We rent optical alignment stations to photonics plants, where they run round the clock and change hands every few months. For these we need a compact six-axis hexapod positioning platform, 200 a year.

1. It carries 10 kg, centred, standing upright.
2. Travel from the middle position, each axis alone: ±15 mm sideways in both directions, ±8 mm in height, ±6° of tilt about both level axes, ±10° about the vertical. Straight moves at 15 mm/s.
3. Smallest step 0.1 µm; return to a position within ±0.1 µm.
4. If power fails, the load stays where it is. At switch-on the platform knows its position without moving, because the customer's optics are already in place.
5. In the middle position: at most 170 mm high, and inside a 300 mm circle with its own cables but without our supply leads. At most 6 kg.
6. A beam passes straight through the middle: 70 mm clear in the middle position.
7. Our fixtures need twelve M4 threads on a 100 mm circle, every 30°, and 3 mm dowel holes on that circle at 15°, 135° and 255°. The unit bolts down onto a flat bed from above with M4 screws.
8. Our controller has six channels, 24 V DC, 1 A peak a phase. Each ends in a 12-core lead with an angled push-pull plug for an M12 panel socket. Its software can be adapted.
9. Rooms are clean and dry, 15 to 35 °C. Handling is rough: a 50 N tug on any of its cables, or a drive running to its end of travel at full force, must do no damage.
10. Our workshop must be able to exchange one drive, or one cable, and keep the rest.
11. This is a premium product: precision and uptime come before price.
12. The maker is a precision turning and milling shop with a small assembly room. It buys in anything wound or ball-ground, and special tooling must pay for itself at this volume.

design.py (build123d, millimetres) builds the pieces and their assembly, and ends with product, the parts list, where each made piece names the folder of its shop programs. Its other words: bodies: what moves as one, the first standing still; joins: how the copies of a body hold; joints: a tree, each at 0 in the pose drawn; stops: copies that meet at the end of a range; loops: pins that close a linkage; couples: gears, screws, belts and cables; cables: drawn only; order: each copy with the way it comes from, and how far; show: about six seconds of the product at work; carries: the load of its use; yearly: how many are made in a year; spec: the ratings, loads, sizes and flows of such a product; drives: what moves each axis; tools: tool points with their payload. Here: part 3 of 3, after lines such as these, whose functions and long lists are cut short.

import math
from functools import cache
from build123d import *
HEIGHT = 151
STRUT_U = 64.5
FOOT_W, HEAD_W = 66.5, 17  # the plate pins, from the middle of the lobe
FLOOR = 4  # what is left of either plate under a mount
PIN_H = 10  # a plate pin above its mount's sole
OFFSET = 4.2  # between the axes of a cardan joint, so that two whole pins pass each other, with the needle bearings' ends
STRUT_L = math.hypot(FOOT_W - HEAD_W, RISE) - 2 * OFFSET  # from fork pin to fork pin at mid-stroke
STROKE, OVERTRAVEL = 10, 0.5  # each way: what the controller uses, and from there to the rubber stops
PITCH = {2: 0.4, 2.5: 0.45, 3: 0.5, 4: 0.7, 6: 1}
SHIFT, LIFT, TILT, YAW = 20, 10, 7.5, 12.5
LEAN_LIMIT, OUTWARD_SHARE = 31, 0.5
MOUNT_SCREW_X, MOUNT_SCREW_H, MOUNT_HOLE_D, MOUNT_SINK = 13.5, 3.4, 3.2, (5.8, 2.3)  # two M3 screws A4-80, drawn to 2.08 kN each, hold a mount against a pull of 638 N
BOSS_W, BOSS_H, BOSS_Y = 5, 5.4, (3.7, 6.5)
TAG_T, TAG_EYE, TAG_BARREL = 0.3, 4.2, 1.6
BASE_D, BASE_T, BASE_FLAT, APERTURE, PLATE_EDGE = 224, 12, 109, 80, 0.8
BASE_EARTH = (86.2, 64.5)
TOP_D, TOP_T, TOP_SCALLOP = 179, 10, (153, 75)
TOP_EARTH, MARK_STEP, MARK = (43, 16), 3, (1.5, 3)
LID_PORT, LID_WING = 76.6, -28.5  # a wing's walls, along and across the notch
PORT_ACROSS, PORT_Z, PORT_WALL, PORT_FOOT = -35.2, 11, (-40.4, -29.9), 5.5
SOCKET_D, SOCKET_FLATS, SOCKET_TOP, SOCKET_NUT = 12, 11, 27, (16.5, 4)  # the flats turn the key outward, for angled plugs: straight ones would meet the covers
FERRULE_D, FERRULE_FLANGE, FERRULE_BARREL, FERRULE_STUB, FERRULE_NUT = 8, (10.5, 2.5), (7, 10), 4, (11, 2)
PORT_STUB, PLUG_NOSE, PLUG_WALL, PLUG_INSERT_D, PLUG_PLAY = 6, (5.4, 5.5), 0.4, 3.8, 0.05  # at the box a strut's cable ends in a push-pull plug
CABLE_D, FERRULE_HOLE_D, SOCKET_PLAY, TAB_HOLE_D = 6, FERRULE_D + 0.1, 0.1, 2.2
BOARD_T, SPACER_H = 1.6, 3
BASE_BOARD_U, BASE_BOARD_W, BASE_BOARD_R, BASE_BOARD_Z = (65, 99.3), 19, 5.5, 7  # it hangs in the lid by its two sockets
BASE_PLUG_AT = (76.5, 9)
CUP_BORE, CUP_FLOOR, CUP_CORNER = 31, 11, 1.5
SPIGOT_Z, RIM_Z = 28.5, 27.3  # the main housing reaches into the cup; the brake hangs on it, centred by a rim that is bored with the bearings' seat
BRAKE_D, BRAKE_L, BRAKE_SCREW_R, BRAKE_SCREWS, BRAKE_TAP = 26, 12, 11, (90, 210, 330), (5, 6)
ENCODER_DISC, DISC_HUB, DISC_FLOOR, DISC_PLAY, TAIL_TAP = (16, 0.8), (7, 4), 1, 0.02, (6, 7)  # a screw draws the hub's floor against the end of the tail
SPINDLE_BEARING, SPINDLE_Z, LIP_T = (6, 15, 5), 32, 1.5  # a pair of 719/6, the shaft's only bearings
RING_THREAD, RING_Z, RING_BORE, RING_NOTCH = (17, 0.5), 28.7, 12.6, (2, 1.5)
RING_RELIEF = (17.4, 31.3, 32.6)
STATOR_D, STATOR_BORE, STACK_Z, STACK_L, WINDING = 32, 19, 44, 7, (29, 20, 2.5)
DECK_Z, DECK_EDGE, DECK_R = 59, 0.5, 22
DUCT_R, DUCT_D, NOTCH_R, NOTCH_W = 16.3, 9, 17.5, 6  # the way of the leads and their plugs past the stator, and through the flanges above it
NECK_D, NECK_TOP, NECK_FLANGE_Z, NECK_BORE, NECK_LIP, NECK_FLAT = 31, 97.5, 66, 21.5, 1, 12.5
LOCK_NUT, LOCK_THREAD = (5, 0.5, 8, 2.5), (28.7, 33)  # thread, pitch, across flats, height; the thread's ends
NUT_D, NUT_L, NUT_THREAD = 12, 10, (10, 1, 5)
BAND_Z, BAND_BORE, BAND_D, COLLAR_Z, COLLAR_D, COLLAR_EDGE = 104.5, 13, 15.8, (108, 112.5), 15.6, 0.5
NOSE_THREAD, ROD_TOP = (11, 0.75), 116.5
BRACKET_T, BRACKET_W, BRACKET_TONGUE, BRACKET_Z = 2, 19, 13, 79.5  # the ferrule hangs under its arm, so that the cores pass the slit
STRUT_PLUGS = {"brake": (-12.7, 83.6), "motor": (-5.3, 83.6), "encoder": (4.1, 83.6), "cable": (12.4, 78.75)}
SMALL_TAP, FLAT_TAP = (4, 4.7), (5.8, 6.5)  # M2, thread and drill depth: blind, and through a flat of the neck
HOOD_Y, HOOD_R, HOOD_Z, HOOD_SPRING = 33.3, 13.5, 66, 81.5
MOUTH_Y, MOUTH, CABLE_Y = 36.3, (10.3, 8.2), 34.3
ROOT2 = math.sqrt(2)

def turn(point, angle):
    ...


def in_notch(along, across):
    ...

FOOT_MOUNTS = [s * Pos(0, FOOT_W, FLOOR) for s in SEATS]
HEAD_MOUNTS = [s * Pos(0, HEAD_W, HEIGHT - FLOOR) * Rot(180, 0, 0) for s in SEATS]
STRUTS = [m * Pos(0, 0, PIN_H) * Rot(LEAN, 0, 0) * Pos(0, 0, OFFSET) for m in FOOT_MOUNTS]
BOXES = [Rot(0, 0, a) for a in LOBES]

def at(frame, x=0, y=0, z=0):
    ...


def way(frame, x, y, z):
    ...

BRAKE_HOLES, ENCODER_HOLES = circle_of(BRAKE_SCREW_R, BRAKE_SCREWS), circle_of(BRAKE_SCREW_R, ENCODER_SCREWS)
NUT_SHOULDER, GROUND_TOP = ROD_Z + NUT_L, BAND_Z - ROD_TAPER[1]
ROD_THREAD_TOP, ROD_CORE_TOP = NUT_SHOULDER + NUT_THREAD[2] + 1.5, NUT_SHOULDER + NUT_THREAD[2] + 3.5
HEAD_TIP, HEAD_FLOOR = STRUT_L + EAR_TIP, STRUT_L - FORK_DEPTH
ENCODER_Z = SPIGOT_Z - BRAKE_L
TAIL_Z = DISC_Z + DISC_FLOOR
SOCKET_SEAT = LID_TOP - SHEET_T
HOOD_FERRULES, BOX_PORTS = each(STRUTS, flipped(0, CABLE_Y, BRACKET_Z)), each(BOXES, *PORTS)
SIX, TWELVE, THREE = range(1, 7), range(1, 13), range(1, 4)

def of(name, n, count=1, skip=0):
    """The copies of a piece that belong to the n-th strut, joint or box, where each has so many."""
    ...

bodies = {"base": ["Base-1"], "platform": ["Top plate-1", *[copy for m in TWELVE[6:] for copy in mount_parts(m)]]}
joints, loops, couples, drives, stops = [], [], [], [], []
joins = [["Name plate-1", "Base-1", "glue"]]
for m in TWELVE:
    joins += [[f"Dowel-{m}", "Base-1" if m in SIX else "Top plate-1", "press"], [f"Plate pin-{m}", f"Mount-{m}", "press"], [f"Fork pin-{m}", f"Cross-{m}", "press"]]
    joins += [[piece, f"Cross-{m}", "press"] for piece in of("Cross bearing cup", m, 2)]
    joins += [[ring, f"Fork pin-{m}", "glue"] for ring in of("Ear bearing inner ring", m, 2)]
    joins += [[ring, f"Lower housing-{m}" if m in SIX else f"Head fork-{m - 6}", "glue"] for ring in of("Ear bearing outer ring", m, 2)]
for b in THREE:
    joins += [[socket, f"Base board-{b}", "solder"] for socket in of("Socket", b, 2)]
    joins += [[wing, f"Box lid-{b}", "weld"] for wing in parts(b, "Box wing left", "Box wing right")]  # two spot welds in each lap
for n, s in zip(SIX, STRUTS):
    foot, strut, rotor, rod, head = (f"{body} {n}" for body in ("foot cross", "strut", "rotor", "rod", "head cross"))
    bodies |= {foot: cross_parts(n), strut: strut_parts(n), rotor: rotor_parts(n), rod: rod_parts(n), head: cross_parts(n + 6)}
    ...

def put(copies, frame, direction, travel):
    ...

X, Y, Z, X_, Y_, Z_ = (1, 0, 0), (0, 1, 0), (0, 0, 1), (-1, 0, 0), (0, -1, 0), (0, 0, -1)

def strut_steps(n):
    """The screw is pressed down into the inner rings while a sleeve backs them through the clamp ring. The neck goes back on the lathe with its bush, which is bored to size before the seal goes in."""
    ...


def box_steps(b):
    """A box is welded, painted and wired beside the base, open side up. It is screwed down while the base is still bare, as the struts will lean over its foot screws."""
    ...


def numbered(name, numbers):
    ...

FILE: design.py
# Ferrule and plug come crimped on their cable, the nuts on the cores, and the leads are plugged in before covers and lids close; cables have no step
# The shop's assembly stand sits in the base's aperture: it cradles each strut at its lean, holds the head mounts level in nests, and guides the top plate down on pins.
# The mounts are pressed onto their floors while their screws are tightened.
order = [{"group": f"strut {n}", "steps": strut_steps(n)} for n in SIX]
order += [{"group": "top", "steps": [{"put": ["Top plate-1"]}, *[{"put": numbered(*copies), "from": Z_, "travel": 10} for copies in (("Dowel", TWELVE[6:]), ("Earth tag", range(19, 25)), ("Short screw", TWELVE[6:]))]]},
          {"put": ["Base-1"]}, {"put": ["Name plate-1"], "from": Z, "travel": 10}, {"put": numbered("Dowel", SIX), "from": Z, "travel": 15}]
order += [{"put": numbered(*copies), "from": Z, "travel": 25} for copies in (("Earth tag", range(13, 19)), ("Short screw", SIX))]
order += [step for b in THREE for step in box_steps(b)]
for n, mount, port in zip(SIX, FOOT_MOUNTS, BOX_PORTS):
    order += [put([f"@strut {n}"], mount, Z, HEIGHT), put(of("Mount screw", n, 2), mount, Y, 25), put(of("Cable plug", n), port, Z, 8)]
order += [{"put": ["@top"], "from": Z, "travel": 20}, *[put(of("Mount screw", n + 6, 2), mount, Y_, 25) for n, mount in zip(SIX, HEAD_MOUNTS)]]


def run(body, frame, points, side=1):
    """Cable points (x, y, z, direction) of a frame, mirrored across its y by side."""
    return [[body, at(frame, x, side * y, z), way(frame, *Vector(a, side * b, c).normalized())] for x, y, z, (a, b, c) in points]


PLUG_Y = -NECK_FLAT - SPACER_H - BOARD_T - 1.5
LEAD_R = (BRAKE_D + CUP_BORE) / 4


def to_plug(name, x, y):
    """From the top of the duct to a plug on the strut's board."""
    px, pz = STRUT_PLUGS[name]
    return [(x, y, NECK_FLANGE_Z + 0.5, Z), ((x + px) / 2, PLUG_Y - 0.11 * abs(px - x), (NECK_FLANGE_Z + pz) / 2 - 1.25, (0.16 * (px - x), 0, 1)), (px, PLUG_Y, pz - 3, Z)]


def from_tail(x, z):
    """Up beside the brake, into the duct and out past the stator."""
    return [(x, -BRAKE_D / 2 + 0.3, z, (0, -0.8, 1)), (x, -LEAD_R + 0.1, z + 4.5, Z), (x, -LEAD_R + 0.1, SPIGOT_Z + 3, Z), (x, -NOTCH_R + 0.5, STACK_Z - 1, Z)]


LOOP = [(68, 80.2, 71.6, (0.44, 0.31, -0.88)), (82.9, 85.6, 57, (0.84, 0.13, -0.49)), (106.4, 71.4, 25.2, (0.06, -0.66, -0.71)), (101.4, 53.8, 13.2, (-0.51, -0.89, -0.3))]
INWARD, CORES_D = (-1, -1, 0), 2.6
FERRULE_L = FERRULE_FLANGE[1] + FERRULE_BARREL[1]
CORES = [(0, CABLE_Y, BRACKET_Z + 1.5, Z), (2, 27.6, 90.9, (0.32, -0.96, 0.36)), (13, 14.4, 87, (0.71, -0.65, -0.42)), (20.7, 0, 82, (0.2, -0.9, -0.27)), (22.6, -10, 79, (-0.1, -0.94, -0.08)),
         (STRUT_PLUGS["cable"][0] + 3, PLUG_Y - 0.2, STRUT_PLUGS["cable"][1], (-1, -0.32, 0))]


def box_cores(side):
    """A service loop under the lid: a socket's leads cross over to the far plug, beside the other's."""
    (u, w), r = BASE_PLUG_AT, 3 * CORES_D
    over, under, plug = SOCKET_SEAT - 1.4, BASE_T + 1.4, BASE_BOARD_Z + BOARD_T + 1.5
    lane, inlet = u - 2 * r + (side - 1) * 1.4, lambda x, z: (x, x + PORT_ACROSS * ROOT2, z, INWARD)
    bend = [(u - r + x, y - w - 3, z, (*turn((0, 1), angle), slope)) for angle, z, slope in ((225, under, 0), (270, under - 0.6, -0.2), (315, plug + 1.3, -0.25), (360, plug, -0.15))
            for x, y in [turn((r, 0), angle)]]
    return [(*in_notch(LID_PORT - PORT_STUB, PORT_ACROSS), PORT_Z, INWARD), inlet(u - 10.5, over), inlet(lane + 3, over), (lane, 2, over - 0.6, (0, -1, -0.2)), (lane, -w - 3 * side, under + 0.2, (0, -1, -0.1)), *bend]


TAG_W, TAG_LIFT, TAG_END = BOSS_Y[1] + TAG_BARREL / 2, FLOOR + MOUNT_SCREW_H, TAG_EYE / 2 + TAG_BARREL
FOOT_BOND = [(STRUT_U + TAG_END, FOOT_W + TAG_W, TAG_LIFT, X), (72.5, 75.4, 9.8, (0.8, 0.1, 0.6)), (81, 75.4, 12.6, (1, -0.1, 0.1)), (BASE_EARTH[0], BASE_EARTH[1] + TAG_END, BASE_T + TAG_BARREL / 2, Y_)]
HEAD_BOND = [(STRUT_U - TAG_END, HEAD_W - TAG_W, HEIGHT - TAG_LIFT, X_), (55, 7.5, HEIGHT - TOP_T - TAG_BARREL / 2, X_), (47, 7.5, HEIGHT - TOP_T - TAG_BARREL / 2, X_),
             (TOP_EARTH[0], TOP_EARTH[1] - TAG_END, HEIGHT - TOP_T - TAG_BARREL / 2, Y)]

# Electrics. The controller stands in a cabinet of its own, with the fuse, the six power stages, the brake outputs and the two-channel stop, which cuts motors and brakes together.
# Rails, for each strut, from the controller through its own 12-pole socket, the base board, the cable's socket and plug, the strut cable and the strut board:
#   motor U, V, W: 24 V from a three-phase power stage, 0.45 A rated, 1 A peak (pins 1-3), to the motor lead
#   brake + and -: 24 V, 0.13 A from a brake output, released when on and then held at 12 V to stay cool, with its diode on the strut board (pins 4, 5), to the brake lead
#   encoder 5 V and ground: 0.1 A (pins 6, 7), with clock and data pairs of the BiSS input (pins 8-11), to the encoder lead
#   winding thermistor: to a temperature input (pin 12, against pin 7), in the motor lead
# Earth: the cable shields end in ferrule and plug; a bonding wire ties each mount to its plate, as the plates are anodised.
cables = []
for n, s in zip(SIX, STRUTS):
    strut, box, side = f"strut {n}", BOXES[(n - 1) // 2], (-1) ** n
    hood = run(strut, s, [(0, CABLE_Y, BRACKET_Z + 1.5, Z_), (0, CABLE_Y, HOOD_Z, Z_)])
    port = run("base", box, [(*in_notch(LID_PORT + out, PORT_ACROSS), PORT_Z, INWARD) for out in (FERRULE_L, FERRULE_FLANGE[1] + PLUG_WALL)], side)
    cables += [{"d": d, "finish": finish, "through": through} for d, finish, through in (
        (CABLE_D, "black rubber", hood + run(strut, box, LOOP[:2], side) + run("base", box, LOOP[2:], side) + port),
        (CORES_D, "grey plastic", run(strut, s, CORES)),
        (1.6, "orange plastic", run(strut, s, [(0, -WINDING[0] / 2 + 0.3, STACK_Z + STACK_L + 1.2, (0, -1, 0.45)), (0, -NOTCH_R - 1.4, DECK_Z, Z), *to_plug("motor", 0, -NOTCH_R - 1.4)])),
        (1.2, "red plastic", run(strut, s, from_tail(-1.6, ENCODER_Z + 3) + to_plug("brake", -1.6, -NOTCH_R + 0.5))),
        (1.5, "green plastic", run(strut, s, from_tail(1.6, ENCODER_Z - 3) + to_plug("encoder", 1.6, -NOTCH_R + 0.5))),
        (CORES_D, "grey plastic", run("base", box, box_cores(side), side)),
        (0.6, "tin", run("base", box, FOOT_BOND, side)),
        (0.6, "tin", run("platform", box, HEAD_BOND, side)))]


def toward_plug(foot, span):
    """The angle that the workspace limits, for a strut that spans so from its foot mount."""
    pin, back = (Vector(way(foot, *axis)) for axis in (X, Y_))
    outward = pin if pin.dot(foot.position) > 0 else -pin
    return math.degrees(math.atan2(span.dot(back), span.Z) + OUTWARD_SHARE * math.asin(span.normalized().dot(outward)))


def pose(x=0, y=0, z=0, roll=0, pitch=0, yaw=0, seconds=0.8):
    """The six strokes that put the top face at this place; like the controller, it refuses one outside the workspace."""
    # reckoned between the plate pins, without the swing of the joints' offsets
    move = Pos(x, y, HEIGHT + z) * Rot(roll, pitch, yaw) * Pos(0, 0, -HEIGHT)
    spans = [Vector(at(move * head, z=PIN_H)) - Vector(at(foot, z=PIN_H)) for foot, head in zip(FOOT_MOUNTS, HEAD_MOUNTS)]
    strokes = [round(span.length - STRUT_L - 2 * OFFSET, 2) for span in spans]
    if max(map(abs, strokes)) > STROKE or max(map(toward_plug, FOOT_MOUNTS, spans)) > LEAN_LIMIT:
        raise ValueError("outside the workspace")
    return {"move": {f"stroke {n}.slide": stroke for n, stroke in zip(SIX, strokes)}, "seconds": seconds}


def thread(male, d, pitch, low, high, place=(0, 0)):
    return [{"male": male, "d": d, "pitch": pitch, "from": [*place, low], "to": [*place, high]}]


def made(name, material, finish, **more):
    return {name: {"folder": name.lower().replace(" ", "_"), "material": material, "finish": finish, **more}}


def bought(sold_as, material, finish, grams, **more):
    return {"bought": sold_as, "material": material, "finish": finish, "grams": grams, **more}


def bearing(name, sold_as, inner, outer):
    return {f"{name} {ring} ring": bought(sold_as, "bearing steel 100Cr6", "steel", grams) for ring, grams in (("inner", inner), ("outer", outer))}

ALLOY, STAINLESS, SHEET, HARD = "aluminium 6061-T6", "stainless steel 303", "stainless steel 304", "bearing steel 100Cr6"
BOX_PAINT = "#6c6c6e paint"
MOTOR = "frameless brushless torque motor 32 x 7, 24 V, 0.04 Nm rated, 0.09 Nm and 1 A peak, with thermistor"
BALL_SCREW = "ground ball screw 6 x 1 with preloaded nut and machined ends"
BRAKE = "spring-applied brake 26 x 12, 24 V 3 W, 0.06 Nm, with a pilot for an encoder"
ENCODER = "inductive absolute multi-turn kit encoder 26, 17 bit, BiSS, 5 V, air gap 0.2 to 0.8"
NEEDLE_UNIT = "drawn cup needle bearing HK0306, 3 x 6.5 x 6"

product = {
    "name": "Six-strut positioner",
    "yearly": 200,
    "pieces": {
        **made("Base", ALLOY, "anodised aluminium"), **made("Top plate", ALLOY, "anodised aluminium"), **made("Name plate", "aluminium 5052-H32", "aluminium"),
        **made("Mount", STAINLESS, "stainless steel"), **made("Cross", STAINLESS, "stainless steel"), **made("Fork pin", HARD, "steel"), **made("Lower housing", STAINLESS, "stainless steel"),
        **made("Plate pin", HARD, "steel"),
        **made("Main housing", ALLOY, "nickel", threads=thread(False, *RING_THREAD, SPIGOT_Z, RING_RELIEF[1])),
        **made("End shield", ALLOY, "aluminium"), **made("Neck", ALLOY, "aluminium"), **made("Rotor hub", STAINLESS, "stainless steel"),
        **made("Clamp ring", STAINLESS, "stainless steel", threads=thread(True, *RING_THREAD, RING_Z, SPINDLE_Z)),
        **made("Rod", STAINLESS, "stainless steel", threads=thread(True, *NOSE_THREAD, COLLAR_Z[0] + 1.5, ROD_TOP) + thread(False, *NUT_THREAD[:2], NUT_SHOULDER, ROD_THREAD_TOP)),
        **made("Dark ring", "acetal (POM)", "black plastic"), **made("Collar", STAINLESS, "stainless steel"),
        **made("Head fork", STAINLESS, "stainless steel", threads=thread(False, *NOSE_THREAD, COLLAR_Z[1], HEAD_FLOOR)),
        **made("Stop ring", "rubber NBR", "black rubber"), **made("Rod bush", "acetal (POM)", "black plastic"), **made("Thrust cap", "nickel silver", "nickel"), **made("Cable bracket", SHEET, "stainless steel"),
        **made("Cover right", "PC-ABS", "#262628 plastic"), **made("Cover left", "PC-ABS", "#262628 plastic"),
        **made("Box lid", SHEET, BOX_PAINT), **made("Box wing left", SHEET, BOX_PAINT), **made("Box wing right", SHEET, BOX_PAINT),
        **made("Strut board", "FR4", "green plastic"), **made("Base board", "FR4", "black plastic"),
        "Dowel": bought("hardened dowel pin 2.5 m6 x 6", HARD, "steel", 0.23),
        "Ear spring": bought("disc spring DIN 2093 C, 8 x 4.2 x 0.2, 39 N", "spring steel 51CrV4", "blackened steel", 0.06, flexible=True),
        "Thrust spring": bought("disc spring DIN 2093 B, 8 x 4.2 x 0.3, 118 N", "spring steel 51CrV4", "blackened steel", 0.09, flexible=True),
        "Cross bearing cup": bought(NEEDLE_UNIT, "case-hardened sheet steel", "steel", 0.55), "Cross bearing needles": bought(NEEDLE_UNIT, HARD, "steel", 0.4),
        **bearing("Ear bearing", "flanged ball bearing F694 ZZ, 4 x 11 x 4", 0.5, 1.4),
        **bearing("Spindle bearing", "angular contact ball bearing 719/6, 6 x 15 x 5, matched", 1.2, 2.6),
        "Motor stator": bought(MOTOR, "steel", "blackened steel", 22), "Motor windings": bought(MOTOR, "copper", "copper", 13), "Motor rotor": bought(MOTOR, "steel", "nickel", 9),
        "Ball screw": bought(BALL_SCREW, HARD, "steel", 16, threads=thread(True, *LOCK_NUT[:2], *LOCK_THREAD) + thread(False, 2, PITCH[2], TAIL_Z, TAIL_Z + TAIL_TAP[0])),
        "Ball nut": bought(BALL_SCREW, HARD, "steel", 8, threads=thread(True, *NUT_THREAD[:2], NUT_L, NUT_L + NUT_THREAD[2])),
        "Brake body": bought(BRAKE, "steel", "zinc steel", 30, threads=[t for p in ENCODER_HOLES for t in thread(False, 2, PITCH[2], -BRAKE_L, SMALL_TAP[0] - BRAKE_L, p)]),
        "Brake disc": bought(BRAKE, "steel", "blackened steel", 3),
        "Encoder reader": bought(ENCODER, "PBT-GF30", "black plastic", 6), "Encoder disc": bought(ENCODER, "aluminium", "aluminium", 0.6),
        "Ferrule": bought("crimp ferrule M8x0.75 for shielded cable 6", "brass", "nickel", 2.2, threads=thread(True, FERRULE_D, 0.75, -FERRULE_STUB, 0)),
        "Cable socket": bought("miniature push-pull panel socket M8x0.75, 12 poles 1 A, with leads", "brass", "nickel", 2.4, threads=thread(True, FERRULE_D, 0.75, -PORT_STUB, 0)),
        "Cable plug": bought("miniature push-pull plug, 12 poles 1 A, for shielded cable 6", "brass", "nickel", 1.8),
        "Ferrule nut": bought("slotted round nut M8x0.75", "brass", "nickel", 0.7, threads=thread(False, FERRULE_D, 0.75, 0, FERRULE_NUT[1])),
        "Socket": bought("push-pull panel socket M12x1, 12 poles 1.5 A, for the board and an angled plug", "brass", "nickel", 11, threads=thread(True, SOCKET_D, 1, 0, SOCKET_TOP - SOCKET_SEAT)),
        "Socket nut": bought("slotted round nut M12x1", "brass", "nickel", 3, threads=thread(False, SOCKET_D, 1, 0, SOCKET_NUT[1])),
        "Earth tag": bought("double crimp ring terminal M2", "copper", "tin", 0.07),
        "Board spacer": bought("spacer 2.2 x 4 x 3", "PA6", "white plastic", 0.03), "Lid spacer": bought("spacer 2.7 x 4 x 6", "aluminium", "aluminium", 0.1),
        "Lock nut": {"bought": "ISO4035 M5x0.5"}, "Rod seal": {"bought": "ORING 16x1"},
        **{f"{name} screw": {"bought": size, "finish": "stainless steel"} for name, size in (
            ("Mount", "ISO7045 M3x20"), ("Skirt", "ISO7045 M2.5x6"), ("Lid", "ISO7045 M2.5x12"), ("Earth", "ISO7045 M2x3"), ("Short", "ISO7045 M2x5"), ("Board", "ISO7045 M2x8"),
            ("Housing", "ISO4762 M2.5x10"), ("Neck", "ISO4762 M2.5x12"), ("Brake", "ISO4762 M2x16"), ("Encoder", "ISO4762 M2x6"))},
    },
    "bodies": bodies, "joins": joins, "joints": joints, "loops": loops, "couples": couples, "drives": drives, "stops": stops,
    "tools": [{"on": "Top plate-1", "at": [0, 0, HEIGHT], "payload_kg": 10}],
    "carries": [{"on": ["Top plate-1"], "newtons": 100}],
    "cables": cables,
    "order": order,
    "show": [pose(z=LIFT, seconds=0.6), pose(z=-LIFT, seconds=1), pose(x=SHIFT, seconds=1), pose(y=SHIFT), pose(roll=TILT), pose(pitch=TILT), pose(yaw=YAW), pose(seconds=0.5)],
    "spec": {"grams": 5000, "volts": 24, "size": [None, None, HEIGHT], "mates": [["Top plate-1", "PCD 100"]]},
}
